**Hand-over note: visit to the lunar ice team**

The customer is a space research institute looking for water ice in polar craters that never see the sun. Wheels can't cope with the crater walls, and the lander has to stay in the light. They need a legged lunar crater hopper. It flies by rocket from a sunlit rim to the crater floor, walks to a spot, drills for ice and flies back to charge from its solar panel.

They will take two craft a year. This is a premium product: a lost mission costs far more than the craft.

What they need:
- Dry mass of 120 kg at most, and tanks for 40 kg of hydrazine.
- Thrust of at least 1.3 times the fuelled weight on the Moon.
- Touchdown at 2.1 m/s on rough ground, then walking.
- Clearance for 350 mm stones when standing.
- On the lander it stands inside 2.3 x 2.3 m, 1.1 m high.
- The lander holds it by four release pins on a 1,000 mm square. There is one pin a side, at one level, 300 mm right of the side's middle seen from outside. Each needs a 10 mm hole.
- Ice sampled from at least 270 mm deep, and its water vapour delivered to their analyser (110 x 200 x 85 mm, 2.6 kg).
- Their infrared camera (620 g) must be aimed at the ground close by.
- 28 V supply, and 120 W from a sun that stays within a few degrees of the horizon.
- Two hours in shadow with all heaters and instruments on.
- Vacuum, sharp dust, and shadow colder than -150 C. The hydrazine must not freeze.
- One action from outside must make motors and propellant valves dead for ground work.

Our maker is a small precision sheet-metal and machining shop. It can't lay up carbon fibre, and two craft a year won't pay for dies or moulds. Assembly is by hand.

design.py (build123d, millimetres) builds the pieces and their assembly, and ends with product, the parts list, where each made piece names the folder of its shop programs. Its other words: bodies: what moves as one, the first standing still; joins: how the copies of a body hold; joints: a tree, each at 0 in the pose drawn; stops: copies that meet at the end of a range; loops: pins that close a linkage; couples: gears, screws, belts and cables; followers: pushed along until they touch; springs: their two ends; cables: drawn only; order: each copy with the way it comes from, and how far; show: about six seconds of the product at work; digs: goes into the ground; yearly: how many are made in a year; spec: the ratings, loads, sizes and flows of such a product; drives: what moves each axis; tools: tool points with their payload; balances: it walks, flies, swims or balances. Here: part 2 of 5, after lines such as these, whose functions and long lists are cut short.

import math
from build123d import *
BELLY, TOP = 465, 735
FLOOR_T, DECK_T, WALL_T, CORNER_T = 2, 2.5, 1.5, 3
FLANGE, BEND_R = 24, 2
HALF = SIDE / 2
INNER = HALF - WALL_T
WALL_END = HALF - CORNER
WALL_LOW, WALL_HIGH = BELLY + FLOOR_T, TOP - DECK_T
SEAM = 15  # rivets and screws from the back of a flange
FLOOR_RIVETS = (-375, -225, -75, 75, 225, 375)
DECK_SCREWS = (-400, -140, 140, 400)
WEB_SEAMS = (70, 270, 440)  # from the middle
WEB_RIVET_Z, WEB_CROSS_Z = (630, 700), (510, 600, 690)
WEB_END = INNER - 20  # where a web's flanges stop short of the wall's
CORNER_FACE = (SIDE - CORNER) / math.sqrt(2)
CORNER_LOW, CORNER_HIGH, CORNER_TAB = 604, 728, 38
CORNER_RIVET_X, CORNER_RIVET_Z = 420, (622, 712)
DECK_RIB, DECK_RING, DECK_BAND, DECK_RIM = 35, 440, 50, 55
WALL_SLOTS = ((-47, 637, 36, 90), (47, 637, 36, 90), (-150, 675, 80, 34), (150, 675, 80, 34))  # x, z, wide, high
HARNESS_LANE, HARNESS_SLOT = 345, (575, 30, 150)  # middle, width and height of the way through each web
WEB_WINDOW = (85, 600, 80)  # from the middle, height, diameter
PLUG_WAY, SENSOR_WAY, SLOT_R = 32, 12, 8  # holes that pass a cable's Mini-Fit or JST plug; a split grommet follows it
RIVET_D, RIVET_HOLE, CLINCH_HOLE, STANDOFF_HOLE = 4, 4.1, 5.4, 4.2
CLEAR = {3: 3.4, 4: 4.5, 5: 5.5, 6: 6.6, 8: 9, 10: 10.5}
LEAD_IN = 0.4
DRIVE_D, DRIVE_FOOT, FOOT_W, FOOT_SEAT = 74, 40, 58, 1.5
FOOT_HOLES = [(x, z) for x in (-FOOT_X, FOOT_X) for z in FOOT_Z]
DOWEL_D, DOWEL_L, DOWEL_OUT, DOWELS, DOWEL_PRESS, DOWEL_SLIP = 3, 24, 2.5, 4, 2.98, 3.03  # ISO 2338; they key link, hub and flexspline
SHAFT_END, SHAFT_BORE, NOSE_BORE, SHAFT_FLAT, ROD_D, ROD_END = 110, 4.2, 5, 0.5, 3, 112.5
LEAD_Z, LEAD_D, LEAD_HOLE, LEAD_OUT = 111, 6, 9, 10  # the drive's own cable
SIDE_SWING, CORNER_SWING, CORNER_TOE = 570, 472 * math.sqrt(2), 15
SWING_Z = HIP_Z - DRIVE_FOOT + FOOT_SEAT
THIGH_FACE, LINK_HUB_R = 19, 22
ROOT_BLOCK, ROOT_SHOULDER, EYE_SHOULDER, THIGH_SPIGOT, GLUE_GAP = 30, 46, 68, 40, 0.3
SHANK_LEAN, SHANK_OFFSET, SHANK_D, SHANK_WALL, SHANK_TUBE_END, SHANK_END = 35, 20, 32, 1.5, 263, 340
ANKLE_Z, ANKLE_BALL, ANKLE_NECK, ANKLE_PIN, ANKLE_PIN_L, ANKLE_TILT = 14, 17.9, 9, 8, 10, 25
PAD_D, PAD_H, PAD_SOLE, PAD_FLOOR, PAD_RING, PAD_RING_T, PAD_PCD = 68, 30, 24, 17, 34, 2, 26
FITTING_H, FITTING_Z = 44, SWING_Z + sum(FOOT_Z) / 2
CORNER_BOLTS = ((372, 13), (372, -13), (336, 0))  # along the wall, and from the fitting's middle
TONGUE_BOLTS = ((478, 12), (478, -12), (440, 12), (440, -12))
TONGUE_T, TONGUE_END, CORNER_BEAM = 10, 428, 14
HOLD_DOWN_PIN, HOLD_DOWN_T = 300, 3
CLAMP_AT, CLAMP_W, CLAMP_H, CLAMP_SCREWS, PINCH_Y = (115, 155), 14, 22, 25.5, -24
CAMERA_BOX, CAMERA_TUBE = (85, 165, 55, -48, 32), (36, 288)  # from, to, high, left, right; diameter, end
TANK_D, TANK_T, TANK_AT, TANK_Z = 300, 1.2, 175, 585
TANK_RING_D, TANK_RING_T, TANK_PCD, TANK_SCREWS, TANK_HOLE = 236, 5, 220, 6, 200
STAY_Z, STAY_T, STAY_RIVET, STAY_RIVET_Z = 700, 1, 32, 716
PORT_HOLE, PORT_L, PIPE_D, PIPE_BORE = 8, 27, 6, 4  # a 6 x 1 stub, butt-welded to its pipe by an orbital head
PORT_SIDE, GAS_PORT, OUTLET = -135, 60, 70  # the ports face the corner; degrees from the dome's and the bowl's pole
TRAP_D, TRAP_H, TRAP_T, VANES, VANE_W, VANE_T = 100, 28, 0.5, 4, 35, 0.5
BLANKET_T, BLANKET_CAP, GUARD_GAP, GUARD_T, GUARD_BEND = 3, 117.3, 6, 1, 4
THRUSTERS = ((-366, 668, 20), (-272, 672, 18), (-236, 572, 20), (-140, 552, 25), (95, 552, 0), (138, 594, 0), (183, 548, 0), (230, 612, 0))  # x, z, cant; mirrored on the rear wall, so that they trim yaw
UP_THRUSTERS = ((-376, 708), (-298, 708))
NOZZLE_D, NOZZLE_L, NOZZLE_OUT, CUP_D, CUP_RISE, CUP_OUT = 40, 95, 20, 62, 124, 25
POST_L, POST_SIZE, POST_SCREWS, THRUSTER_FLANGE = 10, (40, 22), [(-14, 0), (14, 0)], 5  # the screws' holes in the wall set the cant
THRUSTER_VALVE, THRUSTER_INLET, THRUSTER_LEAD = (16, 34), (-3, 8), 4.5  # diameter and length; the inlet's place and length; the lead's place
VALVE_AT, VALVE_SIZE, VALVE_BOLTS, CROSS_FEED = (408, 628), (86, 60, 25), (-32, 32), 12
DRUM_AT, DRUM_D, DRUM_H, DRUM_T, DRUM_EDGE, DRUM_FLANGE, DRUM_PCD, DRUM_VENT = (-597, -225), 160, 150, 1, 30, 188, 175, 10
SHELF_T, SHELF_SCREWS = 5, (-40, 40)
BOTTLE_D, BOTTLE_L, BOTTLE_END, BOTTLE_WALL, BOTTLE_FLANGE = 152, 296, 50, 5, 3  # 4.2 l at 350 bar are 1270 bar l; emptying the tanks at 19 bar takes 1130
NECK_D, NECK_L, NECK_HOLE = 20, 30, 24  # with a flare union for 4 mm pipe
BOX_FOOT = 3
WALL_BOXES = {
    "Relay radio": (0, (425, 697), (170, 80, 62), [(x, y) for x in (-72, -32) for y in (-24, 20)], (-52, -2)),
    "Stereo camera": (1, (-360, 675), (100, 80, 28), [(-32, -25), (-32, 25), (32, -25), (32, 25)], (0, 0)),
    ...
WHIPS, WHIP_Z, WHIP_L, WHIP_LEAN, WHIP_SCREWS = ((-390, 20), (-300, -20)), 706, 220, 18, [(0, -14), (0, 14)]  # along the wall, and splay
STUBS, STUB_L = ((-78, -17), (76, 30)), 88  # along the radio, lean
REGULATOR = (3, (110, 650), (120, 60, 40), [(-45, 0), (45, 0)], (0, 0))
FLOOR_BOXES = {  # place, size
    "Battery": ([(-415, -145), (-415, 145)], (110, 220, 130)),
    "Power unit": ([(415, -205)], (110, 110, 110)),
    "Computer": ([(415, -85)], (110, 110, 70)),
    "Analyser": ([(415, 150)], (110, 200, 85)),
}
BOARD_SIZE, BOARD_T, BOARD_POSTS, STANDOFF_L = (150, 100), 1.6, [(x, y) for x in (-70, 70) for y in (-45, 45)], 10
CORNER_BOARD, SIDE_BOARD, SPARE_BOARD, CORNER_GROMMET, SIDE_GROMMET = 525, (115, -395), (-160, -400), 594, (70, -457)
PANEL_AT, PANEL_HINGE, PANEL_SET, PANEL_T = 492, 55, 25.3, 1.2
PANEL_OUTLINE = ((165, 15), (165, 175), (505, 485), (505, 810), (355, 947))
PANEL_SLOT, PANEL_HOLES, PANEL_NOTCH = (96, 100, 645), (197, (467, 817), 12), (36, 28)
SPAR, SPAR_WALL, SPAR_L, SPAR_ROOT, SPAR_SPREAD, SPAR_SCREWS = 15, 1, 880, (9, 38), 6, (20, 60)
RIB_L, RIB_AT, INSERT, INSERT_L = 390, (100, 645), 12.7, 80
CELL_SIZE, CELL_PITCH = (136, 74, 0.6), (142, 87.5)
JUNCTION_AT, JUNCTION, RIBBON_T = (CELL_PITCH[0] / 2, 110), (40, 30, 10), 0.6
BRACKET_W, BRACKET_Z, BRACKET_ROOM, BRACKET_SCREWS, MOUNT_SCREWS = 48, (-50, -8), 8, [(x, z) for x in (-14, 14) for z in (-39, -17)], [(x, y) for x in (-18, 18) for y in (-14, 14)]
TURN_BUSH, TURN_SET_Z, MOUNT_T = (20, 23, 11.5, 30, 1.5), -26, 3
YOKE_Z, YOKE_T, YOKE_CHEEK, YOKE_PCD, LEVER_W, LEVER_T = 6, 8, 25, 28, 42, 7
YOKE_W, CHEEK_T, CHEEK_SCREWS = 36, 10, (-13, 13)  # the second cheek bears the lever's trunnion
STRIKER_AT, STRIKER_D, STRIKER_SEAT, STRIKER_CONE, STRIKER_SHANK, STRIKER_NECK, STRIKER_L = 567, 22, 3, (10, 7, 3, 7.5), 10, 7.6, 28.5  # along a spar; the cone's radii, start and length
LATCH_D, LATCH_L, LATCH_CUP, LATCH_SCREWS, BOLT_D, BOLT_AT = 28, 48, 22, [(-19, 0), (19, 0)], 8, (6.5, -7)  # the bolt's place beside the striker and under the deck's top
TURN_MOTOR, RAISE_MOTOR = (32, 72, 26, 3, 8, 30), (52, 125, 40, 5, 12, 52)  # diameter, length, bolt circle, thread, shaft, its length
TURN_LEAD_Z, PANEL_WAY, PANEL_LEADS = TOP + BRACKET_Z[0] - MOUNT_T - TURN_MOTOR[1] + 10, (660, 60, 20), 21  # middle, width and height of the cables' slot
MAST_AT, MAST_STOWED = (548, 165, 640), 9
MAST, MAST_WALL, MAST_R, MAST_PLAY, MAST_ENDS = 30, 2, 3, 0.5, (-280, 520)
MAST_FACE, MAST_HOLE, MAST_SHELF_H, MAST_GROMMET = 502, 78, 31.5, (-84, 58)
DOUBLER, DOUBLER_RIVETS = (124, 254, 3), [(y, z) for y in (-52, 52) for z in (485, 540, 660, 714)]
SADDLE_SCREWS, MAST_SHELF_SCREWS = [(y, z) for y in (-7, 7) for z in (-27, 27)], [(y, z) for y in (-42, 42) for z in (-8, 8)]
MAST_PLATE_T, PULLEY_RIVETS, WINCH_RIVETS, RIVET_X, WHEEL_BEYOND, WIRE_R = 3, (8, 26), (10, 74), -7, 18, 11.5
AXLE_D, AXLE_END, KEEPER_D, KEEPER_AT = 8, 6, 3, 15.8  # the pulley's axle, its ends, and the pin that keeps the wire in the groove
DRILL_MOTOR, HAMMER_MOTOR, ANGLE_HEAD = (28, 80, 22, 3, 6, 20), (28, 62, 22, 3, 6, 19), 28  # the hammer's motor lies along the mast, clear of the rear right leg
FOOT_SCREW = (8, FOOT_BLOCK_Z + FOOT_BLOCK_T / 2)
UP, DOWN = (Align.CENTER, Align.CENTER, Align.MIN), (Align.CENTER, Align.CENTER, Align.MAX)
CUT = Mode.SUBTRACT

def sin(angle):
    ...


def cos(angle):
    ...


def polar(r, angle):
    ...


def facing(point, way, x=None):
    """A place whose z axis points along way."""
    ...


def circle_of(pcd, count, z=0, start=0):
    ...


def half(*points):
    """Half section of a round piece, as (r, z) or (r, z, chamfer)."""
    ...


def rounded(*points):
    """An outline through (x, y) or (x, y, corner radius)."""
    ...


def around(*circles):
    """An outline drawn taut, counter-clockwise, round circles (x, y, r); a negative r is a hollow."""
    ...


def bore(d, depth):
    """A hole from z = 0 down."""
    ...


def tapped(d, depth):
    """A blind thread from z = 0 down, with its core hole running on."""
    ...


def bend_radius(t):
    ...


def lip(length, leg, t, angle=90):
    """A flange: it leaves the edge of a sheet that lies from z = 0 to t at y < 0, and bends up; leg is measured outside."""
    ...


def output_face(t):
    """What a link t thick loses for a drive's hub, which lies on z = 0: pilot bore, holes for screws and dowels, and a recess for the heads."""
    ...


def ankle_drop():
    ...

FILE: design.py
def make_ankle_ball():
    neck, pin, top = ANKLE_NECK / 2, ANKLE_PIN / 2 + 0.02, ankle_drop()
    with BuildPart() as stud:
        Sphere(ANKLE_BALL / 2)
        revolve(half((0, 0), (neck, 0), (neck, top), (pin, top), (pin, top + ANKLE_PIN_L, LEAD_IN), (0, top + ANKLE_PIN_L)), Axis.Z)
    return stud.part


def make_foot_pad():
    r, socket = PAD_D / 2, 9
    apex = ANKLE_Z - ANKLE_BALL / 2 / sin(59)
    with BuildPart() as pad:
        with BuildSketch(Plane.XZ):
            with BuildLine():  # the ball sits on the cone of a 118 degree drill
                Polyline((r, PAD_H - 6), (r, PAD_H), (r - 3, PAD_H), (r - 11, PAD_FLOOR), (socket, PAD_FLOOR), (socket, apex + socket * cos(59) / sin(59)), (0, apex), (0, 0), (PAD_SOLE / 2, 0))
                RadiusArc((PAD_SOLE / 2, 0), (r, PAD_H - 6), -32)
            make_face()
        revolve(axis=Axis.Z)
        with Locations(*circle_of(PAD_PCD, 3, PAD_FLOOR)):
            add(tapped(3, 7.5), mode=CUT)
    return pad.part


def make_pad_ring():
    with BuildPart() as ring:
        revolve(half((8.56, 0), (PAD_RING / 2, 0), (PAD_RING / 2, PAD_RING_T), (7.56, PAD_RING_T)), Axis.Z)
        with Locations(*circle_of(PAD_PCD, 3)):
            Hole(CLEAR[3] / 2)
    return ring.part


def make_side_fitting():
    """As it stands on the front wall, about its middle height: the head outside, the tongue along the web."""
    face, wide, web = DRIVE_FOOT - SIDE_SWING, FOOT_W / 2 + 5, -WALL_T / 2
    with BuildPart() as fitting:
        with BuildSketch():
            add(rounded((-wide, face - FOOT_SEAT), (-FOOT_W / 2 - 0.1, face - FOOT_SEAT), (-FOOT_W / 2 - 0.1, face), (FOOT_W / 2 + 0.1, face), (FOOT_W / 2 + 0.1, face - FOOT_SEAT), (wide, face - FOOT_SEAT), (wide, -HALF),
                        (web, -HALF), (web, -TONGUE_END, 3), (web - TONGUE_T, -TONGUE_END, 3), (web - TONGUE_T, -HALF), (-wide, -HALF)))
            with Locations((web + 4.5, -HALF), (web - TONGUE_T - 4.5, -HALF)):  # reliefs for the cutter
                Circle(4.5, mode=CUT)
        extrude(amount=FITTING_H / 2, both=True)
        with Locations(*[facing((x, -HALF, SWING_Z + z - FITTING_Z), (0, 1, 0)) for x, z in FOOT_HOLES]):
            add(bore(CLEAR[5], SIDE_SWING - HALF), mode=CUT)
        with Locations(*[facing((web, -y, z), (1, 0, 0)) for y, z in TONGUE_BOLTS]):
            add(bore(6, TONGUE_T), mode=CUT)
    return fitting.part


def make_corner_fitting():
    """About the swing axis and its middle height; x points out along the diagonal, the wings lie on the walls."""
    apex, beam, wing, reach = INNER * math.sqrt(2) - CORNER_SWING, CORNER_BEAM, 10, 180

    def on_wall(along, inward=0):
        return apex - (along + inward) * cos(45), (along - inward) * sin(45)

    face, back = FOOT_SEAT - DRIVE_FOOT, -DRIVE_FOOT - beam + FOOT_SEAT
    side = [(-DRIVE_FOOT, FOOT_W / 2 + 0.1), (face, FOOT_W / 2 + 0.1), (face, apex - face, 3), (*on_wall(reach), 2), (*on_wall(reach, wing), 2), (back, apex - back - wing * math.sqrt(2), 12)]
    with BuildPart() as fitting:
        extrude(rounded(*side, *[(x, -y, *r) for x, y, *r in side[::-1]]), FITTING_H / 2, both=True)
        with Locations(*[facing((-DRIVE_FOOT, x, SWING_Z + z - FITTING_Z), (1, 0, 0)) for x, z in FOOT_HOLES]):
            add(bore(CLEAR[5], beam), mode=CUT)
        for way in (-1, 1):
            with Locations(*[facing((x, way * y, z), (1, way, 0)) for along, z in CORNER_BOLTS for x, y in [on_wall(INNER - along)]]):
                add(bore(6, wing + 4), mode=CUT)
    return fitting.part


def make_hold_down():
    """It doubles the wall under a corner fitting's screws, and takes the lander's release pin."""
    with BuildPart() as plate:
        with BuildSketch():
            add(around((HOLD_DOWN_PIN, 0, 14), *[(x, z, 9) for x, z in CORNER_BOLTS[1::-1]]))
            with Locations(*CORNER_BOLTS):
                Circle(CLEAR[6] / 2, mode=CUT)
            with Locations((HOLD_DOWN_PIN, 0)):
                Circle(5, mode=CUT)
        extrude(amount=HOLD_DOWN_T)
    return plate.part


# Body

def turned(points, quarters):
    return [plan_of(Rot(0, 0, 90 * k) * Pos(*point)) for k in quarters for point in points]


def plan_of(place):
    return tuple(place.position)[:2]


def seam_points(along_walls, along_webs):
    """Rivet or screw places on the flanges of the walls and of the webs, in plan."""
    web = SEAM - WALL_T / 2
    return turned([(x, SEAM - HALF) for x in along_walls], range(4)) + turned([(web, -y) for y in along_webs], (0, 2)) + [(way * x, web) for x in along_webs for way in (-1, 1)]


def floor_rivets():
    return seam_points(FLOOR_RIVETS, WEB_SEAMS)


def deck_screws():
    return seam_points(DECK_SCREWS, WEB_SEAMS[:2])


def shelf_screws():
    return [(SEAM - HALF, DRUM_AT[1] + y) for y in SHELF_SCREWS]


def tank_places():
    """Each tank is turned so that its +x and +y face the webs."""
    return [Rot(0, 0, 90 * k) * Pos(-TANK_AT, -TANK_AT, TANK_Z) for k in range(4)]


def leg_places():
    """Name, swing axis with x outward, the leg's stance from there, its swing, its board and its way through the floor."""
    legs = []
    for k, side, hands in ((0, "front", ("left", "right")), (2, "rear", ("right", "left"))):
        for hand, angle, toe in zip(hands, (-135, -45), (-CORNER_TOE, CORNER_TOE)):
            corner = Rot(0, 0, 90 * k + angle)
            legs.append((f"{side} {hand}", corner * Pos(CORNER_SWING, 0), toe, 45, corner * Pos(CORNER_BOARD, 0) * Rot(0, 0, -90), corner * Pos(CORNER_GROMMET, 0)))
        wall = Rot(0, 0, 90 * k)  # the nozzles on both sides leave a middle leg 30 degrees each way
        legs.insert(-1, (f"{side} middle", wall * Pos(0, -SIDE_SWING) * Rot(0, 0, -90), 0, 30, wall * Pos(*SIDE_BOARD) * Rot(0, 0, 180), wall * Pos(*SIDE_GROMMET) * Rot(0, 0, -90)))
    return legs


def board_places():
    return [leg[4] for leg in leg_places()] + [Rot(0, 0, 90 * k) * Pos(*SPARE_BOARD) * Rot(0, 0, 180) for k in (0, 2)]


def box_feet(size):
    return [(x * (size[0] / 2 - 15), y * (size[1] / 2 - 15)) for x in (-1, 1) for y in (-1, 1)]


def plan():
    return rounded(*turned([(-WALL_END, -HALF), (WALL_END, -HALF)], range(4)))


def make_floor():
    with BuildPart() as floor:
        with BuildSketch():
            add(plan())
            for d, spots in ((TANK_HOLE, [tank.position for tank in tank_places()]), (RIVET_HOLE, floor_rivets()), (PLUG_WAY, [leg[5].position for leg in leg_places()]),
                             (CLEAR[5], [(tank * screw).position for tank in tank_places() for screw in circle_of(TANK_PCD, TANK_SCREWS, start=15)]),
                             (CLEAR[5], [(x + u, y + v) for spots, size in FLOOR_BOXES.values() for x, y in spots for u, v in box_feet(size)]),
                             (STANDOFF_HOLE, [(board * Pos(*post)).position for board in board_places() for post in BOARD_POSTS])):
                with Locations(*[tuple(spot)[:2] for spot in spots]):
                    Circle(d / 2, mode=CUT)
        extrude(amount=FLOOR_T)
    return floor.part


def make_deck():
    with BuildSketch() as over_tank:
        Circle(DECK_RING)
        with Locations((DECK_RIB, DECK_RIB)):
            Rectangle(HALF, HALF, align=Align.MIN, mode=Mode.INTERSECT)
        fillet(over_tank.vertices(), 50)
    with BuildSketch() as in_corner:
        Rectangle(HALF - DECK_RIM, HALF - DECK_RIM, align=Align.MIN)
        Circle(DECK_RING + DECK_BAND, mode=CUT)
        fillet(in_corner.vertices().sort_by_distance((0, 0))[-1], 70)
        fillet(in_corner.vertices().sort_by_distance((0, 0))[:2], 28)
    with BuildPart() as deck:
        with BuildSketch():
            add(plan())
            with PolarLocations(0, 4):
                add(over_tank.sketch, mode=CUT)
                add(in_corner.sketch, mode=CUT)
            with Locations(*deck_screws(), *shelf_screws(), *[plan_of(latch * Pos(*screw)) for latch in latch_places() for screw in LATCH_SCREWS]):
                Circle(CLEAR[4] / 2, mode=CUT)
            with Locations(*map(plan_of, latch_places())):
                Circle(LATCH_CUP / 2 + 0.5, mode=CUT)
        extrude(amount=DECK_T)
    return deck.part


def wall(k, holes, windows=()):
    """Wall k as it would stand in front; holes are (d, [(x, z), ...]), windows (x, z, wide, high, corner radius)."""
    low, high = WALL_LOW + BEND_R + WALL_T, WALL_HIGH - BEND_R - WALL_T
    holes = [*holes, (RIVET_HOLE, [(way * CORNER_RIVET_X, z) for way in (-1, 1) for z in CORNER_RIVET_Z]), (RIVET_HOLE, [((1 if k != 3 else -1) * (SEAM - WALL_T / 2), z) for z in WEB_RIVET_Z]),
             (CLEAR[6], [(way * x, FITTING_Z + z) for x, z in CORNER_BOLTS for way in (-1, 1)]), (10, [(HOLD_DOWN_PIN, FITTING_Z)])]
    for side, (x, z), _, screws, lead in [*WALL_BOXES.values(), REGULATOR]:
        if side == k:
            holes += [(CLEAR[4], [(x + u, z + v) for u, v in screws]), (11, [(x + lead[0], z + lead[1])])]
    with BuildPart() as sheet:
        with BuildSketch(Plane.XZ.offset(INNER)):
            with Locations((0, (low + high) / 2)):
                Rectangle(2 * WALL_END, high - low)
            for d, spots in holes:
                with Locations(*spots):
                    Circle(d / 2, mode=CUT)
            for x, z, wide, tall, r in windows:
                with Locations((x, z)):
                    RectangleRounded(wide, tall, r, mode=CUT)
        extrude(amount=WALL_T)
        with Locations(facing((0, -HALF, low), (0, 1, 0), (1, 0, 0)), facing((0, -HALF, high), (0, 1, 0), (-1, 0, 0))):
            add(lip(2 * WALL_END, FLANGE, WALL_T))
        with Locations(*[(x, SEAM - HALF, low) for x in FLOOR_RIVETS]):
            add(bore(RIVET_HOLE, 2 * BEND_R), mode=CUT)
        with Locations(*[(x, SEAM - HALF, WALL_HIGH) for x in (*DECK_SCREWS, *[-y for _, y in shelf_screws() if k == 3])]):
            add(bore(CLINCH_HOLE, WALL_T), mode=CUT)
    return sheet.part


def thruster_spots(way):
    """On the front wall, or with way -1 on the rear wall."""
    return [Pos(way * x, z) * Rot(0, 0, -way * cant) for x, z, cant in THRUSTERS]


def up_thruster_spots():
    return [Pos(x, z) * Rot(0, 0, 180) for x, z in UP_THRUSTERS]


def leg_wall(k, spots):
    holes = [(THRUSTER_VALVE[0] + 2, spots), (CLEAR[4], [spot * Pos(*screw) for spot in spots for screw in POST_SCREWS]), (CLEAR[5], [(x, SWING_Z + z) for x, z in FOOT_HOLES]), (PLUG_WAY, [(0, SWING_Z + LEAD_Z)])]
    return wall(k, holes, [*[(*slot, 12) for slot in WALL_SLOTS], (-(WALL_T + TONGUE_T) / 2, FITTING_Z, TONGUE_T + 2, FITTING_H + 2, 1)])


def make_front_wall():
    return leg_wall(0, thruster_spots(1))


def make_rear_wall():
    return leg_wall(2, thruster_spots(-1) + up_thruster_spots())


def mast_shelf_z():
    return MAST_AT[2] - DRIVE_FOOT - MAST_SHELF_H / 2


def mast_holes():
    return [(MAST_HOLE, [(0, MAST_AT[2])]), (CLEAR[6], [(u, mast_shelf_z() + v) for u, v in MAST_SHELF_SCREWS]), (RIVET_HOLE, DOUBLER_RIVETS)]


def make_right_wall():
    _, y, z = MAST_AT
    return wall(1, [*[(d, [(y + u, v) for u, v in spots]) for d, spots in mast_holes()], (PLUG_WAY, [(y + MAST_GROMMET[0], z + MAST_GROMMET[1])])])


def whip_spots():
    return [Pos(x, WHIP_Z) * Rot(0, 0, splay) for x, splay in WHIPS]


def make_left_wall():
    return wall(3, [(CLEAR[4], [whip * Pos(*screw) for whip in whip_spots() for screw in WHIP_SCREWS]), (11, [(x, WHIP_Z) for x, _ in WHIPS])])


def corner_plate(holes, slots=()):
    """Its face lies on z = 0 and looks down; y is the height."""
    flat = INNER * math.sqrt(2) - CORNER_FACE - (bend_radius(CORNER_T) + CORNER_T) * math.tan(math.radians(22.5))
    edge, middle, high = INNER * math.sqrt(2) - CORNER_FACE, (CORNER_LOW + CORNER_HIGH) / 2, CORNER_HIGH - CORNER_LOW
    rivet = INNER - edge * math.sqrt(2) - CORNER_RIVET_X
    with BuildPart() as plate:
        with BuildSketch():
            with Locations((0, middle)):
                Rectangle(2 * flat, high)
            for d, spots in holes:
                with Locations(*spots):
                    Circle(d / 2, mode=CUT)
            for z, wide, tall in slots:
                with Locations((0, z)):
                    RectangleRounded(wide, tall, SLOT_R, mode=CUT)
        extrude(amount=CORNER_T)
        for way in (-1, 1):
            with Locations(Pos(way * flat, middle) * Rot(0, 0, -90 * way)):
                add(lip(high, CORNER_TAB, CORNER_T, 45))
            with Locations(*[facing((way * (edge + rivet * cos(45)), z, rivet * sin(45)), (way, 0, -1)) for z in CORNER_RIVET_Z]):
                add(bore(RIVET_HOLE, CORNER_T), mode=CUT)
    return plate.part


def make_corner_plate():
    return corner_plate([])


def make_panel_corner():
    return corner_plate([(CLEAR[5], [(x, TOP + z) for x, z in BRACKET_SCREWS])], [PANEL_WAY])


def web(ways, holes, ends):
    """A web's back lies on z = 0; x runs from the body's middle, y is the height. ends: (x, way, rivet heights) of its end flanges."""
    bend = BEND_R + WALL_T
    low, high, (start, stop) = WALL_LOW + bend, WALL_HIGH - bend, [end[0] for end in ends]
    holes = [*holes, (RIVET_HOLE, [(way * TANK_AT + x, STAY_RIVET_Z) for way in ways for x in (-STAY_RIVET, STAY_RIVET)]), (WEB_WINDOW[2], [(way * WEB_WINDOW[0], WEB_WINDOW[1]) for way in ways])]
    with BuildPart() as sheet:
        with BuildSketch():
            add(rounded((start, low), (stop, low), (stop, high), (start, high)))
            for d, spots in holes:
                with Locations(*spots):
                    Circle(d / 2, mode=CUT)
            with Locations(*[(way * HARNESS_LANE, HARNESS_SLOT[0]) for way in ways]):
                RectangleRounded(*HARNESS_SLOT[1:], SLOT_R, mode=CUT)
            if len(ways) == 1:  # way of the swing drive's cable
                with Locations((start, SWING_Z + LEAD_Z)):
                    RectangleRounded(80, PLUG_WAY + 6, 10, mode=CUT)
        extrude(amount=WALL_T)
        for way in ways:
            for a, b, z, turn in ((40, WEB_END - 8, low, 180), (40, 110, high, 0), (240, WEB_END - 8, high, 0)):  # the gap on top lets a tank's stay pass
                with Locations(Pos(way * (a + b) / 2, z) * Rot(0, 0, turn)):
                    add(lip(b - a, FLANGE, WALL_T))
            with Locations(*[facing((way * x, WALL_LOW, SEAM), (0, -1, 0)) for x in WEB_SEAMS]):
                add(bore(RIVET_HOLE, WALL_T), mode=CUT)
            with Locations(*[facing((way * x, WALL_HIGH, SEAM), (0, 1, 0)) for x in WEB_SEAMS[:2]]):
                add(bore(CLINCH_HOLE, WALL_T), mode=CUT)
        for x, way, rivets in ends:
            with Locations(Pos(x, (rivets[0] + rivets[-1]) / 2) * Rot(0, 0, -90 * way)):
                add(lip(rivets[-1] - rivets[0] + 36, FLANGE, WALL_T))
            with Locations(*[facing((x + way * bend, z, SEAM), (way, 0, 0)) for z in rivets]):
                add(bore(RIVET_HOLE, WALL_T), mode=CUT)
    return sheet.part


def make_long_web():
    stop, cross = INNER - BEND_R - WALL_T, SEAM - WALL_T / 2
    return web((-1, 1), [(RIVET_HOLE, [(x, z) for x in (-cross, cross) for z in WEB_CROSS_Z])], [(-stop, -1, WEB_RIVET_Z), (stop, 1, WEB_RIVET_Z)])


def make_half_web():
    start, stop = BEND_R + 1.5 * WALL_T, INNER - BEND_R - WALL_T
    holes = [(CLEAR[6], [(-x, FITTING_Z + z) for x, z in TONGUE_BOLTS]), (CLEAR[4], [(x - VALVE_AT[0], VALVE_AT[1]) for x in VALVE_BOLTS])]
    return web((-1,), holes, [(-stop, -1, WEB_RIVET_Z), (-start, 1, WEB_CROSS_Z)])


# Tanks, thrusters and the helium drum

def tank_radius(z):
    return math.sqrt((TANK_D / 2) ** 2 - (z - TANK_Z) ** 2)


def gas_port():
    return Rot(0, 0, PORT_SIDE) * Rot(0, GAS_PORT, 0) * Pos(0, 0, TANK_D / 2)


def outlet_port():
    return Rot(0, 0, PORT_SIDE) * Rot(0, 180 - OUTLET, 0) * Pos(0, 0, TANK_D / 2)


def bowl_port():
    """The outlet in the bowl's own frame, which is upside down."""
    return Rot(180, 0, 0) * outlet_port()


def shell_section(inside, t, low=-TANK_D, high=TANK_D):
    """Half section of a spherical shell between two heights."""
    with BuildSketch(Plane.XZ) as section:
        Circle(inside + t)
        Circle(inside, mode=CUT)
        with Locations((0, low)):
            Rectangle(TANK_D, high - low, align=Align.MIN, mode=Mode.INTERSECT)
    return section.sketch


def tank_shell(port):
    with BuildPart() as shell:
        revolve(shell_section(TANK_D / 2 - TANK_T, TANK_T, 0), Axis.Z)
        with Locations(port * Pos(0, 0, 1)):
            add(bore(PORT_HOLE, 4), mode=CUT)
    return shell.part


def make_tank_dome():
    return tank_shell(gas_port())


def make_tank_bowl():
    return tank_shell(bowl_port())


def make_tank_port():
    r, inside = PORT_HOLE / 2 - 0.05, PIPE_BORE / 2
    with BuildPart() as port:
        revolve(half((inside, -2), (r, -2, 0.3), (r, 0), (7, 0), (7, 2, 0.3), (PIPE_D / 2, 2), (PIPE_D / 2, PORT_L), (inside, PORT_L)), Axis.Z)
    return port.part


def make_tank_vane():
    """About the tank's middle. It stands on the wall; in free fall the hydrazine creeps along its corners to the trap."""
    r = TANK_D / 2 - TANK_T - 0.1
    with BuildPart() as vane:
        with BuildSketch():
            Circle(r)
            Circle(r - VANE_W, mode=CUT)
            with Locations((TRAP_D / 2 + 0.1, 0)):
                Rectangle(TANK_D, TANK_D, align=(Align.MIN, Align.CENTER), mode=Mode.INTERSECT)
        extrude(amount=VANE_T)
    return vane.part


def make_tank_trap():
    """About the tank's middle. Its screens pass liquid but no helium; its dip tube runs along +x to the outlet."""
    r, wall = TRAP_D / 2, TANK_D / 2 - TANK_T - 0.1
    low = -math.sqrt(wall**2 - r**2)
    with BuildLine(Plane.XZ) as way:
        FilletPolyline((10, low + 4), (62, low + 22), polar(wall - 21, OUTLET - 90), polar(TANK_D / 2 - 2.05, OUTLET - 90), radius=3 * PIPE_D)
    path = way.wire()
    tube, passage = (Solid.sweep(Face(Wire.make_circle(d / 2, Plane(origin=path @ 0, z_dir=path % 0))), path) for d in (PIPE_D, PIPE_BORE))
    with BuildPart() as trap:
        revolve(half((r - TRAP_T, low), (r, low), (r, low + TRAP_H), (0, low + TRAP_H), (0, low + TRAP_H - TRAP_T), (r - TRAP_T, low + TRAP_H - TRAP_T)), Axis.Z)
        with Locations(*[Rot(0, 0, 360 * (k + 0.5) / VANES) * Pos(r, 0, low + 3) for k in range(VANES)]):  # the screens are drawn as open windows
            Box(20, 44, TRAP_H - 8, align=UP, mode=CUT)
        add(tube)
        add(passage, mode=CUT)
    return trap.part


def make_tank_blanket(way):
    """Half of the band between ring and stays; the two halves meet at the ports."""
    with BuildPart() as blanket:
        revolve(shell_section(TANK_D / 2 + GLUE_GAP / 3, BLANKET_T, WALL_LOW + TANK_RING_T + 0.5 - TANK_Z, STAY_Z - 0.3 - TANK_Z).rotate(Axis.Z, PORT_SIDE + 90 - 90 * way), Axis.Z, 180)
        Cylinder(TANK_D / 2 + BLANKET_T / 2, 8, mode=CUT)  # where it lies over the girth weld
        with Locations(gas_port(), outlet_port()):
            Cylinder(8, 4 * BLANKET_T, mode=CUT)
        if way > 0:  # the heater's socket
            with Locations(heater_socket()):
                Box(12, 12, 7, align=DOWN)
    return blanket.part


def heater_socket():
    return Rot(0, 0, PORT_SIDE + 12) * facing((TANK_D / 2 + BLANKET_T + 5, 0, 0), (1, 0, 0), (0, 0, 1))


def make_pole_blanket():
    with BuildPart() as cap:
        revolve(shell_section(TANK_D / 2 + GLUE_GAP / 3, BLANKET_T, BLANKET_CAP), Axis.Z)
    return cap.part


def guard_knee():
    """The angle from the pole at which the guard's dish bends into its flange."""
    return math.degrees(math.acos((TANK_Z - BELLY + GUARD_T + GUARD_BEND) / (TANK_D / 2 + GUARD_GAP + GUARD_T + GUARD_BEND)))


def make_tank_guard():
    """A dish that keeps stones off the tank's bottom; its flange lies on z = 0."""
    r, drop, rim, angle = TANK_D / 2 + GUARD_GAP, TANK_Z - BELLY, TANK_RING_D / 2, guard_knee()
    flat = (r + GUARD_T + GUARD_BEND) * sin(angle)
    with BuildPart() as guard:
        with BuildSketch(Plane.XZ):
            with BuildLine():
                for t in (0, GUARD_T):
                    knee = (r + t) * sin(angle), (r + t) * cos(angle) - drop
                    RadiusArc((0, r + t - drop), knee, r + t)
                    RadiusArc(knee, (flat, t), t - GUARD_T - GUARD_BEND)
                    Line((flat, t), (rim, t))
                Line((0, r - drop), (0, r + GUARD_T - drop))
                Line((rim, 0), (rim, GUARD_T))
            make_face()
        revolve(axis=Axis.Z)
        with Locations(*circle_of(TANK_PCD, TANK_SCREWS, start=15)):
            Hole(CLEAR[5] / 2)
    return guard.part


def make_tank_ring():
    with BuildPart() as ring:
        with BuildSketch():
            Circle(TANK_RING_D / 2)
            Circle(round(tank_radius(WALL_LOW + TANK_RING_T) + 0.05, 1), mode=CUT)
        extrude(amount=TANK_RING_T)
        with Locations(*circle_of(TANK_PCD, TANK_SCREWS, start=15)):
            Hole(2.5)
    return ring.part


def make_tank_stay():
    """About the tank's axis; its flange stands on the web at +y."""
    root, wide = TANK_AT - WALL_T / 2, STAY_RIVET + 10
    with BuildPart() as stay:
        with BuildSketch():
            add(rounded((-22, 80), (22, 80), (wide, root - 15), (wide, root - BEND_R - STAY_T), (-wide, root - BEND_R - STAY_T), (-wide, root - 15)))
            Circle(round(tank_radius(STAY_Z) + 0.05, 1), mode=CUT)
        extrude(amount=STAY_T)
        with Locations((0, root - BEND_R - STAY_T)):
            add(lip(2 * wide, FLANGE + 2, STAY_T))
        with Locations(*[facing((x, root, STAY_RIVET_Z - STAY_Z), (0, 1, 0)) for x in (-STAY_RIVET, STAY_RIVET)]):
            add(bore(RIVET_HOLE, STAY_T), mode=CUT)
    return stay.part


def thruster(out, shell):
    """Its flange lies on z = 0 and its valve points down; a thin tube keeps the heat of the chamber, a half section that points to -y, from both."""
    (d, long), (inlet, stub) = THRUSTER_VALVE, THRUSTER_INLET
    with BuildPart() as unit:
        with BuildSketch():
            SlotOverall(*POST_SIZE)
            with Locations(*POST_SCREWS):
                Circle(2, mode=CUT)
        extrude(amount=THRUSTER_FLANGE)
        revolve(half((0, -long), (d / 2, -long, 1), (d / 2, 0), (4, 0), (4, out - 10), (9, out - 10, 1), (9, out + 9, 2), (0, out + 9)), Axis.Z)
        with Locations((inlet, 0, -long)):
            Cylinder(2, stub, align=DOWN)
        with Locations((THRUSTER_LEAD, 0, -long)):
            Cylinder(1.5, 3, align=DOWN)
        with Locations(facing((0, 0, out), (0, -1, 0))):
            add(Solid.revolve(shell, 360, Axis.Z))
    return unit.part

def make_thruster():
    r = NOZZLE_D / 2
    return thruster(NOZZLE_OUT, half((0, 0), (7, 0), (7, 24), (4, 29), (r, NOZZLE_L), (r - 1, NOZZLE_L), (2.5, 29), (0, 29)))


def make_up_thruster():
    r = CUP_D / 2
    return thruster(CUP_OUT, half((0, 0), (7, 0), (7, 44), (17, 52), (17, 64), (14, 68), (23, 76), (29, 90), (r, 104), (r, CUP_RISE), (r - 1, CUP_RISE), (r - 1, 104), (28, 90), (22, 77), (10, 68), (0, 68)))


def make_thruster_post():
    """It insulates a thruster's flange from the wall."""
    with BuildPart() as post:
        with BuildSketch():
            SlotOverall(*POST_SIZE)
            Circle(THRUSTER_VALVE[0] / 2 + 0.25, mode=CUT)
            with Locations(*POST_SCREWS):
                Circle(CLEAR[4] / 2, mode=CUT)
        extrude(amount=POST_L)
    return post.part


def valve_outlet(k):
    return -32.5 + 13 * k


def make_valve_block():
    """Filter, latch valve, fill valve and valve driver: on its face a row of pipe stubs, a row of leads, and the two stubs of the ring main."""
    with BuildPart() as block:
        Box(*VALVE_SIZE, align=UP)
        fillet(block.edges().filter_by(Axis.Z), 4)
        with Locations(*[(valve_outlet(k), y, VALVE_SIZE[2]) for k in range(6) for y in (-17, 17)], *[(x, 0, VALVE_SIZE[2]) for x in (-CROSS_FEED, CROSS_FEED)]):
            Cylinder(4, 4, align=UP)
        with Locations(*[(x, 0) for x in VALVE_BOLTS]):
            Hole(CLEAR[4] / 2)
    return block.part


def drum_can(hole, place):
    """Its flange lies on z = 0."""
    r, t, edge = DRUM_D / 2, DRUM_T, DRUM_EDGE
    with BuildPart() as can:
        with BuildSketch(Plane.XZ):
            add(rounded((DRUM_FLANGE / 2, 0), (DRUM_FLANGE / 2, t), (r, t, 2), (r, DRUM_H, edge), (0, DRUM_H), (0, DRUM_H - t), (r - t, DRUM_H - t, edge - t), (r - t, 0, 2 + t)))
        revolve(axis=Axis.Z)
        with Locations(*circle_of(DRUM_PCD, 4, t, 45)):
            add(bore(CLEAR[4], t), mode=CUT)
        with Locations(place):
            add(bore(hole, 4), mode=CUT)
    return can.part


def make_drum_can():
    """Its hole is a vent."""
    return drum_can(DRUM_VENT, facing((DRUM_D / 2 + 1, 0, DRUM_H / 2), (1, 0, 0)))


def make_drum_base():
    """The bottle's neck passes its floor, so that the pipe is joined outside."""
    return drum_can(NECK_HOLE, Pos(0, 0, DRUM_H + 1))


def make_drum_shelf():
    reach = SEAM - HALF - DRUM_AT[0]
    with BuildPart() as shelf:
        with BuildSketch():
            add(around((0, 0, DRUM_FLANGE / 2), *[(reach, y, 14) for y in SHELF_SCREWS]))
            Circle(BOTTLE_D / 2 + 0.5, mode=CUT)
        extrude(amount=SHELF_T)
        with Locations(*circle_of(DRUM_PCD, 4, start=45), *[Pos(reach, y) for y in SHELF_SCREWS]):
            Hole(CLEAR[4] / 2)
    return shelf.part


def make_helium_bottle():
    """Its girth flange lies on z = 0."""
    r, end, t, rim = BOTTLE_D / 2, BOTTLE_L / 2, BOTTLE_WALL, DRUM_FLANGE / 2
    with BuildPart() as bottle:
        with BuildSketch(Plane.XZ):
            add(rounded((0, -end), (r, -end, BOTTLE_END), (r, 0), (rim, 0), (rim, BOTTLE_FLANGE), (r, BOTTLE_FLANGE), (r, end, BOTTLE_END), (0, end), (0, end - t), (r - t, end - t, BOTTLE_END - t), (r - t, t - end, BOTTLE_END - t), (0, t - end)))
        revolve(axis=Axis.Z)
        revolve(half((0, -end), (NECK_D / 2, -end), (NECK_D / 2, -end - NECK_L + 16, 1), (4, -end - NECK_L + 16), (4, -end - NECK_L), (0, -end - NECK_L)), Axis.Z)
        with BuildSketch(Plane.XY.offset(-end - NECK_L + 1)):  # the union's nut
            RegularPolygon(7, 6, major_radius=False)
        extrude(amount=12)
        with Locations(*circle_of(DRUM_PCD, 4, BOTTLE_FLANGE, 45)):
            add(bore(CLEAR[4], BOTTLE_FLANGE), mode=CUT)
    return bottle.part


# Bought boxes

def instrument(size, screws, lead, windows=()):
    """A box that stands on its feet on z = 0, with its socket through the wall; windows are (x, y, d)."""
    with BuildPart() as box:
        with Locations((0, 0, BOX_FOOT)):
            Box(*size, align=UP)
        chamfer(box.edges(), 2)
        with Locations(*screws):
            Cylinder(4.5, BOX_FOOT + 2, align=UP)
            with Locations(Rot(180, 0, 0)):
                add(bore(4, 10), mode=CUT)
        with Locations((*lead, BOX_FOOT + 2)):
            Cylinder(5, BOX_FOOT + 10, align=DOWN)
        for x, y, d in windows:
            with Locations((x, y, BOX_FOOT + size[2])):
                Cylinder(d / 2 + 2, 3, align=UP)
                Cylinder(d / 2, 6, mode=CUT)
    return box.part


def make_wall_box(name, *windows):
    return instrument(*WALL_BOXES[name][2:], windows)


def stub_places():
    _, high, deep = WALL_BOXES["Relay radio"][2]
    return [facing((x, high / 2 + 5, deep - 14), (sin(lean), cos(lean), 0)) for x, lean in STUBS]


def make_relay_radio():
    wide, _, deep = WALL_BOXES["Relay radio"][2]
    with BuildPart() as radio:
        add(make_wall_box("Relay radio"))
        with Locations(*[(0, y, BOX_FOOT + deep) for y in (-22, 0, 22)]):
            Box(wide - 20, 6, 3, align=UP)
        with Locations(*stub_places()):
            Cylinder(6, 12, align=DOWN)
            add(bore(6, 8), mode=CUT)
    return radio.part


def make_stub_antenna():
    with BuildPart() as stub:
        revolve(half((0, -7), (3, -7), (3, 0), (7, 0), (7, STUB_L - 22), (4.5, STUB_L - 20), (4.5, STUB_L, 1.5), (0, STUB_L)), Axis.Z)
    return stub.part


def make_whip_antenna():
    with BuildPart() as whip:
        add(instrument((24, 42, 20), WHIP_SCREWS, (0, 0)))
        with Locations(facing((0, 12, 16), (0, cos(WHIP_LEAN), sin(WHIP_LEAN)))):
            add(Solid.revolve(half((0, 0), (6, 0), (6, 55), (8, 58), (8, WHIP_L - 42), (5, WHIP_L - 38), (5, WHIP_L - 28), (7.5, WHIP_L - 26), (7.5, WHIP_L, 2), (0, WHIP_L)), 360, Axis.Z))
    return whip.part


def make_landing_camera():
    """Its lens hangs under the belly."""
    with BuildPart() as camera:
        add(make_wall_box("Landing camera"))
        with Locations(facing((0, -20, 0), (0, -1, 0))):
            add(Solid.revolve(half((0, 0), (17, 0, 2), (17, 26), (20, 30), (20, 44), (18, 44), (14, 32), (0, 32)), 360, Axis.Z))
    return camera.part


def make_regulator():
    with BuildPart() as unit:
        add(instrument(*REGULATOR[2:]))
        with Locations(*[(x, 0, BOX_FOOT + REGULATOR[2][2]) for x in (-36, -12, 12, 36)]):
            Cylinder(5, 6, align=UP)
    return unit.part


def socket_spots(name):
    high = FLOOR_BOXES[name][1][2]
    columns, rows = {"Power unit": (5, 4), "Computer": (4, 3), "Battery": (1, 2), "Analyser": (1, 3)}[name]
    return [(21 * ((columns - 1) / 2 - i), 24 * (j - (rows - 1) / 2), BOX_FOOT + high) for i in range(columns) for j in range(rows)]


def make_floor_box(name):
    size = FLOOR_BOXES[name][1]
    with BuildPart() as box:
        with Locations((0, 0, BOX_FOOT)):
            Box(*size, align=UP)
        fillet(box.edges().filter_by(Axis.Z), 6)
        with Locations(*box_feet(size)):
            Cylinder(7, BOX_FOOT, align=UP)
            with Locations(Rot(180, 0, 0)):
                add(bore(5, 12), mode=CUT)
        with Locations(*socket_spots(name)):
            Cylinder(7, 8, align=UP)
    return box.part


def make_driver_board():
    with BuildPart() as board:
        with BuildSketch():
            Rectangle(*BOARD_SIZE)
            with Locations(*BOARD_POSTS):
                Circle(1.6, mode=CUT)
        extrude(amount=BOARD_T)
    return board.part


def make_shank_clamp():
    """A slit collar; the camera lies on its top."""
    wide, r, ear = CLAMP_SCREWS + 6, SHANK_D / 2, 8
    side = [(ear, PINCH_Y - 6, 2), (ear, -r - 2, 3), (r + 3.5, -9, 12), (r + 3.5, CLAMP_H - 10, 2.1), (wide, CLAMP_H - 10, 2), (wide, CLAMP_H, 2)]
    with BuildPart() as clamp:
        with BuildSketch():
            add(rounded(*side, *[(-x, *rest) for x, *rest in side[::-1]]))
            Circle(r + 0.01, mode=CUT)
            Rectangle(4, SHANK_D * 2, align=(Align.CENTER, Align.MAX), mode=CUT)
        extrude(amount=CLAMP_W / 2, both=True)
        with Locations(*[facing((x, CLAMP_H, 0), (0, 1, 0)) for x in (-CLAMP_SCREWS, CLAMP_SCREWS)]):
            add(bore(CLEAR[4], 10), mode=CUT)
        for d, way in ((CLEAR[4], 1), (4, -1)):
            with Locations(facing((way * ear, PINCH_Y, 0), (way, 0, 0))):
                add(bore(d, ear), mode=CUT)
    return clamp.part


def make_shank_camera():
    """Its base lies on y = 0; x runs down the shank."""
    (start, end, high, left, right), (d, tip) = CAMERA_BOX, CAMERA_TUBE
    with BuildPart() as camera:
        with Locations((start, 0, left)):
            Box(end - start, high, right - left, align=Align.MIN)
        chamfer(camera.edges(), 3)
        with Locations(facing((end, d / 2 + 4, 0), (1, 0, 0))):
            add(Solid.revolve(half((0, 0), (d / 2, 0), (d / 2, 60), (d / 2 - 3, 64), (d / 2 - 3, tip - end - 30), (d / 2, tip - end - 26), (d / 2, tip - end), (d / 2 - 2, tip - end), (d / 2 - 5, tip - end - 25), (0, tip - end - 25)), 360, Axis.Z))
        with Locations(*[facing((x, 0, z), (0, -1, 0)) for x in CLAMP_AT for z in (-CLAMP_SCREWS, CLAMP_SCREWS)]):
            add(bore(4, 9), mode=CUT)
    return camera.part


# Gear motors of the panel and the drill

def motor_screws(motor, z=0):
    return circle_of(motor[2], 4, z, 45)


def make_gear_motor(d, length, pcd, thread, shaft):
    """Its face lies on z = 0; its lead leaves at +y."""
    r, seam = d / 2, -0.45 * length
    with BuildPart() as motor:
        revolve(half((shaft / 2 + 0.1, -5), (shaft / 2 + 0.1, 2), (r / 2, 2), (r / 2, 0), (r, 0, 0.4), (r, seam, 0.4), (r - 0.8, seam), (r - 0.8, -length, 1), (0, -length), (0, -5)), Axis.Z)
        with Locations(*circle_of(pcd, 4, start=45)):
            add(bore(thread, 2 * thread + 1), mode=CUT)
        with Locations(facing((0, r - 3, 10 - length), (0, 1, 0))):
            Cylinder(3.5, 6, align=UP)
    return motor.part


def make_motor_shaft(shaft, reach):
    with BuildPart() as bar:
        revolve(half((0, -5), (shaft / 2, -5), (shaft / 2, reach, 0.4), (0, reach)), Axis.Z)
        if shaft < 12:
            with Locations((0, SHAFT_FLAT - shaft / 2, 4)):
                Box(shaft, shaft, reach, align=(Align.CENTER, Align.MAX, Align.MIN), mode=CUT)
        else:
            with Locations(facing((0, 0, YOKE_CHEEK + YOKE_T), (0, 1, 0))):
                Hole(2.5)
    return bar.part


def motor_face(motor, t):
    """What a wall t thick loses for a gear motor that lies on z = 0, above it."""
    with BuildPart() as room:
        add(bore(motor[0] / 2 + 0.2, t))
        with Locations(*motor_screws(motor)):
            add(bore(CLEAR[motor[3]], t))
    return room.part


# Solar panel

def make_turn_bracket():
    """About the turn axis, z from the deck; its back lies on the corner plate."""
    (low, high), wide, back = BRACKET_Z, BRACKET_W / 2, PANEL_AT * math.sqrt(2) - CORNER_FACE
    with BuildPart() as bracket:
        with BuildSketch(Plane.XY.offset(low)):
            add(rounded((-wide, -21, 8), (wide, -21, 8), (wide, back), (-wide, back)))
            Circle(TURN_BUSH[1] / 2, mode=CUT)
        extrude(amount=high - low)
        with Locations((0, 0, low)):
            Cylinder(17, BRACKET_ROOM, align=UP, mode=CUT)
        with Locations(*[Pos(x, y, low) * Rot(180, 0, 0) for x, y in MOUNT_SCREWS]):
            add(tapped(4, 9), mode=CUT)
        with Locations(*[facing((x, back, z), (0, 1, 0)) for x, z in BRACKET_SCREWS]):
            add(tapped(5, 9), mode=CUT)
        with Locations(facing((0, -21, TURN_SET_Z), (0, -1, 0))):
            add(bore(4.5, 12), mode=CUT)
    return bracket.part


def make_turn_mount():
    with BuildPart() as plate:
        with BuildSketch():
            RectangleRounded(BRACKET_W, 42, 8)
            with Locations(*MOUNT_SCREWS):
                Circle(CLEAR[4] / 2, mode=CUT)
        extrude(amount=-MOUNT_T)
        add(motor_face(TURN_MOTOR, MOUNT_T), mode=CUT)
    return plate.part


def clip_z():
    return BRACKET_Z[0] + BRACKET_ROOM - TURN_BUSH[4] - 0.1


def make_turn_spindle():
    r, shoulder, groove, low, socket = TURN_BUSH[0] / 2 - 0.025, BRACKET_Z[1] + TURN_BUSH[4], clip_z(), BRACKET_Z[0] + 3, TURN_MOTOR[4] / 2 + 0.01
    with BuildPart() as spindle:  # groove for DIN 471 20 x 1.2
        revolve(half((socket, low), (r, low, LEAD_IN), (r, groove - 1.3), (9.5, groove - 1.3), (9.5, groove), (r, groove), (r, shoulder), (20, shoulder, LEAD_IN), (20, YOKE_Z, LEAD_IN), (5.98, YOKE_Z), (5.98, YOKE_Z + 3, LEAD_IN),
                     (0, YOKE_Z + 3), (0, low + 26), (socket, low + 26)), Axis.Z)
        with Locations(*circle_of(YOKE_PCD, 4, YOKE_Z, 45)):
            add(bore(4, YOKE_Z - shoulder), mode=CUT)
        with Locations(facing((0, -r, TURN_SET_Z), (0, -1, 0))):
            add(bore(4, r), mode=CUT)
    return spindle.part


def make_panel_yoke():
    side = YOKE_W / 2
    with BuildPart() as yoke:
        with BuildSketch(Plane.YZ.offset(-YOKE_CHEEK)):
            add(around((0, PANEL_HINGE, RAISE_MOTOR[0] / 2), (-side, YOKE_Z + YOKE_T, 0), (-side, YOKE_Z, 0), (side, YOKE_Z, 0), (side, YOKE_Z + YOKE_T, 0)))
        extrude(amount=-YOKE_T)
        with BuildSketch(Plane.XY.offset(YOKE_Z)):
            Rectangle(2 * YOKE_CHEEK, YOKE_W)
            Circle(6, mode=CUT)
            with Locations(*circle_of(YOKE_PCD, 4, start=45)):
                Circle(CLEAR[4] / 2, mode=CUT)
        extrude(amount=YOKE_T)
        with Locations(facing((-YOKE_CHEEK - YOKE_T, 0, PANEL_HINGE), (-1, 0, 0))):
            add(motor_face(RAISE_MOTOR, YOKE_T), mode=CUT)
        with Locations(*cheek_screws()):
            add(tapped(4, 8), mode=CUT)
    return yoke.part


def cheek_screws(out=0):
    return [facing((YOKE_CHEEK + out, y, YOKE_Z + YOKE_T / 2), (1, 0, 0)) for y in CHEEK_SCREWS]


def make_yoke_cheek():
    """In the yoke's frame; its screws are drawn tight once its bush has found the lever's trunnion."""
    side = YOKE_W / 2
    with BuildPart() as cheek:
        with BuildSketch(Plane.YZ.offset(YOKE_CHEEK)):
            add(around((0, PANEL_HINGE, side), (2 - side, YOKE_Z + 2, 2), (side - 2, YOKE_Z + 2, 2)))
            with Locations((0, PANEL_HINGE)):
                Circle(TURN_BUSH[1] / 2, mode=CUT)
        extrude(amount=CHEEK_T)
        with Locations(*cheek_screws(CHEEK_T)):
            add(bore(CLEAR[4], CHEEK_T), mode=CUT)
    return cheek.part


def spar_places():
    """In the panel's frame: x across, y up from the hinge, z out from the sheet's back."""
    return [Pos(way * SPAR_ROOT[0], SPAR_ROOT[1], -SPAR / 2) * Rot(0, 0, -way * SPAR_SPREAD) for way in (-1, 1)]


def spar_screws():
    return [tuple((spar * Pos(0, y)).position)[:2] for spar in spar_places() for y in SPAR_SCREWS]


def make_panel_lever():
    """About the hinge, which runs along x; the spars lie on its arm."""
    seat, top = PANEL_SET + PANEL_T + SPAR, SPAR_ROOT[1] + SPAR_SCREWS[1] + 12
    with BuildPart() as lever:
        with BuildSketch(Plane.YZ):
            add(around((0, 0, 13), (seat + LEVER_T, 26, 0), (seat + LEVER_T, top, 0), (seat, top, 0), (seat - 7, SPAR_ROOT[1] - 2, -7)))
        extrude(amount=LEVER_W / 2, both=True)
        with Locations(facing((YOKE_CHEEK + CHEEK_T, 0, 0), (1, 0, 0))):  # its trunnion
            Cylinder(TURN_BUSH[0] / 2 - 0.025, YOKE_CHEEK + CHEEK_T - LEVER_W / 2, align=DOWN)
            Hole(RAISE_MOTOR[4] / 2 + 0.01)
        with Locations(*[facing((x, seat + LEVER_T, y), (0, 1, 0)) for x, y in spar_screws()]):
            add(bore(4, LEVER_T), mode=CUT)
        with Locations((0, 0, 20)):
            add(bore(5, 40), mode=CUT)
    return lever.part


def make_panel():
    (wide, high, at), (x, heights, d), (notch, deep) = PANEL_SLOT, PANEL_HOLES, PANEL_NOTCH
    side = [(notch, deep, 3), (notch, PANEL_OUTLINE[0][1], 2), *[(*corner, 6) for corner in PANEL_OUTLINE]]
    with BuildPart() as panel:
        with BuildSketch():
            add(rounded(*side, *[(-u, v, r) for u, v, r in side[::-1]]))
            with Locations((0, at)):
                RectangleRounded(wide, high, 6, mode=CUT)
            with Locations(*[(way * x, y) for way in (-1, 1) for y in heights]):
                Circle(d / 2, mode=CUT)
            with Locations(*spar_screws(), JUNCTION_AT):
                Circle(CLEAR[4] / 2, mode=CUT)
        extrude(amount=PANEL_T)
    return panel.part


def square_tube(length, screws=()):
    with BuildPart() as tube:
        with BuildSketch(Plane.XZ):
            RectangleRounded(SPAR, SPAR, 1.5)
            RectangleRounded(SPAR - 2 * SPAR_WALL, SPAR - 2 * SPAR_WALL, 1.5 - SPAR_WALL, mode=CUT)
        extrude(amount=-length)
        for y in screws:
            with Locations((0, y)):
                Hole(CLEAR[4] / 2)
    return tube.part


def make_panel_spar():
    return square_tube(SPAR_L, SPAR_SCREWS)


def make_spar_insert():
    """It fills a spar's root, so that the screws can be drawn tight."""
    with BuildPart() as bar:
        with BuildSketch(Plane.XZ):
            Rectangle(INSERT, INSERT)
        extrude(amount=-INSERT_L)
        with Locations(*[(0, y) for y in SPAR_SCREWS]):
            Hole(CLEAR[4] / 2)
    return bar.part


def make_panel_rib():
    return square_tube(RIB_L)


def striker_places():
    """In the panel's frame; z runs from a spar's back into its latch."""
    return [spar * Pos(0, STRIKER_AT, -SPAR / 2) * Rot(180, 0, 0) for spar in spar_places()]


def latch_places():
    """Under the strikers of the folded panel, on the deck's top; x runs along the deck's rib."""
    return [Pos((PANEL_FRAME * Pos(striker.position.X, striker.position.Y)).position) * Rot(0, 0, angle) for striker, angle in zip(striker_places(), (0, -90))]


def spar_gap():
    """Between the deck and the folded panel's spars."""
    return PANEL_HINGE - PANEL_SET - PANEL_T - SPAR


def make_panel_striker():
    """Its groove sits on a spar, at z = 0; its cone finds the latch's cup, and the bolt turns into its neck."""
    (wide, narrow, start, long), r, neck = STRIKER_CONE, STRIKER_SHANK / 2, BOLT_AT[0] - BOLT_D / 2 - 0.1
    low, high = (spar_gap() - BOLT_AT[1] + way * STRIKER_NECK / 2 for way in (-1, 1))
    with BuildPart() as striker:
        revolve(half((0, -STRIKER_SEAT), (STRIKER_D / 2, -STRIKER_SEAT), (STRIKER_D / 2, start), (wide, start), (narrow, start + long), (r, start + long), (r, low), (neck, low), (neck, high), (r, high), (r, high + 1),
                     (r / 2, STRIKER_L), (0, STRIKER_L)), Axis.Z)
        Box(SPAR + 0.1, 2 * STRIKER_D, STRIKER_SEAT, align=DOWN, mode=CUT)
    return striker.part


def bolt_place():
    return facing((0, -BOLT_AT[0], BOLT_AT[1]), (1, 0, 0), (0, 1, 0))


def make_panel_latch():
    """Its cup stands up through the deck, whose top is z = 0; a gear motor in its body turns the bolt."""
    (wide, narrow, start, long), r = STRIKER_CONE, LATCH_D / 2
    throat, mouth = spar_gap() - start - long, spar_gap() - start - 1
    with BuildPart() as latch:
        revolve(half((0, -LATCH_L), (r, -LATCH_L, 1), (r, -DECK_T), (LATCH_CUP / 2, -DECK_T), (LATCH_CUP / 2, mouth), (0, mouth)), Axis.Z)
        with BuildSketch(Plane.XY.offset(-DECK_T)):
            SlotCenterToCenter(2 * LATCH_SCREWS[1][0], 10)
            with Locations(*LATCH_SCREWS):
                Circle(2, mode=CUT)
        extrude(amount=-6)
        revolve(half((0, spar_gap() - STRIKER_L - 1), (narrow + 0.04, spar_gap() - STRIKER_L - 1), (narrow + 0.04, throat), (wide + 0.04, throat + long), (0, throat + long)), Axis.Z, mode=CUT)
        with Locations(bolt_place()):
            Cylinder(BOLT_D / 2 + 0.03, 2 * BOLT_D + 0.2, mode=CUT)
    return latch.part


def make_latch_bolt():
    """Its notch faces +x and lets the striker pass; half a turn locks it."""
    with BuildPart() as bolt:
        Cylinder(BOLT_D / 2, 2 * BOLT_D)
        with Locations((BOLT_AT[0] - STRIKER_SHANK / 2 - 0.3, 0)):
            Box(BOLT_D, BOLT_D, STRIKER_SHANK + 3, align=(Align.MIN, Align.CENTER, Align.CENTER), mode=CUT)
    return bolt.part


def cell_spots():
    """Every place of the grid where a module lies wholly on the sheet."""
    (wide, high, _), (slot_w, slot_h, slot_y) = CELL_SIZE, PANEL_SLOT

    def half_width(y):
        return next((a[0] + (b[0] - a[0]) * (y - a[1]) / (b[1] - a[1]) for a, b in zip(PANEL_OUTLINE, PANEL_OUTLINE[1:]) if a[1] <= y <= b[1]), 0)

    grid = [(i * CELL_PITCH[0], PANEL_HOLES[1][0] + (j + 0.5) * CELL_PITCH[1]) for i in range(-3, 4) for j in range(-4, 5)]
    return [(x, y) for x, y in grid if abs(x) + wide / 2 + 4 < min(half_width(y - high / 2), half_width(y + high / 2)) and (abs(x) > (wide + slot_w) / 2 or abs(y - slot_y) > (high + slot_h) / 2)]


def make_solar_module():
    with BuildPart() as module:
        Box(*CELL_SIZE, align=UP)
    return module.part


def make_junction_box():
    with BuildPart() as box:
        Box(*JUNCTION, align=DOWN)
        fillet(box.edges().filter_by(Axis.Z), 3)
    return box.part


# Drill

def make_mast_doubler():
    """It carries the drill's thrust from the shelf to the floor's and the deck's flanges; x runs from the mast's pivot, y is the height."""
    with BuildPart() as plate:
        with BuildSketch():
            with Locations((0, (WALL_LOW + WALL_HIGH) / 2)):
                RectangleRounded(*DOUBLER[:2], 6)
            for d, spots in mast_holes():
                with Locations(*spots):
                    Circle(d / 2, mode=CUT)
        extrude(amount=DOUBLER[2])
    return plate.part


def make_mast_shelf():
    """About the mast's pivot in plan, and its own middle height; its back lies on the doubler."""
    back, wide = INNER - DOUBLER[2] - MAST_AT[0], FOOT_W / 2
    side = [(back, 50), (back - 10, 50, 2), (back - 10, wide, 6), (back - 38, wide, 4)]
    with BuildPart() as shelf:
        extrude(rounded(*side, *[(x, -y, *r) for x, y, *r in side[::-1]]), MAST_SHELF_H / 2, both=True)
        with Locations(*[(MAST_FACE - MAST_AT[0] - z, x) for x, z in FOOT_HOLES]):
            Hole(CLEAR[5] / 2)
        with Locations(*[facing((back, y, z), (1, 0, 0)) for y, z in MAST_SHELF_SCREWS]):
            add(bore(6, 10), mode=CUT)
    return shelf.part


def make_mast_saddle():
    """The drive's hub lies on z = 0, above it; the mast runs along y. It is the head's lower stop."""
    seat = MAST_AT[0] - MAST / 2 - MAST_FACE
    with BuildPart() as saddle:
        extrude(around((0, 0, LINK_HUB_R), (-12, -30, 6), (12, -30, 6), (0.01, 0, LINK_HUB_R), (12, 30, 6), (-12, 30, 6)), -seat - 3)
        with Locations((0, 0, -seat)):
            Box(MAST + MAST_PLAY, 80, 3, align=DOWN, mode=CUT)
        add(output_face(seat + 3), mode=CUT)
        with Locations(*[Pos(x, y, -seat) * Rot(180, 0, 0) for x, y in SADDLE_SCREWS]):
            add(tapped(4, 12), mode=CUT)
    return saddle.part


def plate_rivets(out=0):
    """The pulley's plates lie on both of the mast's y faces, and the winch's on its +y face."""
    spots = [*[(way, MAST_ENDS[0] + z) for way in (-1, 1) for z in PULLEY_RIVETS], *[(1, MAST_ENDS[1] - z) for z in WINCH_RIVETS]]
    return [facing((RIVET_X, way * (MAST / 2 + out), z), (0, way, 0)) for way, z in spots]


def make_mast():
    with BuildPart() as mast:
        with BuildSketch(Plane.XY.offset(MAST_ENDS[0])):
            RectangleRounded(MAST, MAST, MAST_R)
            RectangleRounded(MAST - 2 * MAST_WALL, MAST - 2 * MAST_WALL, MAST_R - MAST_WALL, mode=CUT)
        extrude(amount=MAST_ENDS[1] - MAST_ENDS[0])
        with Locations(*[facing((0, y, z), (1, 0, 0)) for y, z in (*SADDLE_SCREWS, FOOT_SCREW)]):
            Hole(CLEAR[4] / 2)
        with Locations(*[facing((MAST / 2, y, z), (1, 0, 0)) for y, z in SADDLE_SCREWS], facing((-MAST / 2, *FOOT_SCREW), (-1, 0, 0))):
            add(bore(7.5, MAST_WALL), mode=CUT)  # the screws' heads pass, and bear on the far wall
        with Locations(*plate_rivets()):
            add(bore(RIVET_HOLE, MAST_WALL), mode=CUT)
    return mast.part


def mast_plate(rivets, r, holes):
    """It is riveted to the mast's end, at y = 0, and carries a wheel beyond it, at -y."""
    root = rivets[1] + 4
    with BuildPart() as plate:
        with BuildSketch():
            add(around((11, root, 4), (-11, root, 4), (-13, 0, 2), (WIRE_R, -WHEEL_BEYOND, r)))
            with Locations(*[(RIVET_X, y) for y in rivets]):
                Circle(RIVET_HOLE / 2, mode=CUT)
        extrude(amount=MAST_PLATE_T)
        with Locations((WIRE_R, -WHEEL_BEYOND, MAST_PLATE_T)):
            add(holes, mode=CUT)
    return plate.part


def make_winch_plate():
    """Its root is the head's upper stop."""
    return mast_plate(WINCH_RIVETS, 18, motor_face(DRILL_MOTOR, MAST_PLATE_T))


def make_pulley_plate():
    return mast_plate(PULLEY_RIVETS, KEEPER_AT + 4.2, [bore(AXLE_END, MAST_PLATE_T), Pos(0, -KEEPER_AT) * bore(DOWEL_PRESS, MAST_PLATE_T)])


def make_pulley_axle():
    """Both ends are pressed into the plates; z = 0 is the mast's middle."""
    r, end, tip = AXLE_D / 2 - 0.015, AXLE_END / 2 + 0.02, MAST / 2 + MAST_PLATE_T - 0.1
    with BuildPart() as axle:
        revolve(half((0, -tip), (end, -tip, 0.3), (end, -MAST / 2), (r, -MAST / 2, 0.3), (r, MAST / 2, 0.3), (end, MAST / 2), (end, tip, 0.3), (0, tip)), Axis.Z)
    return axle.part
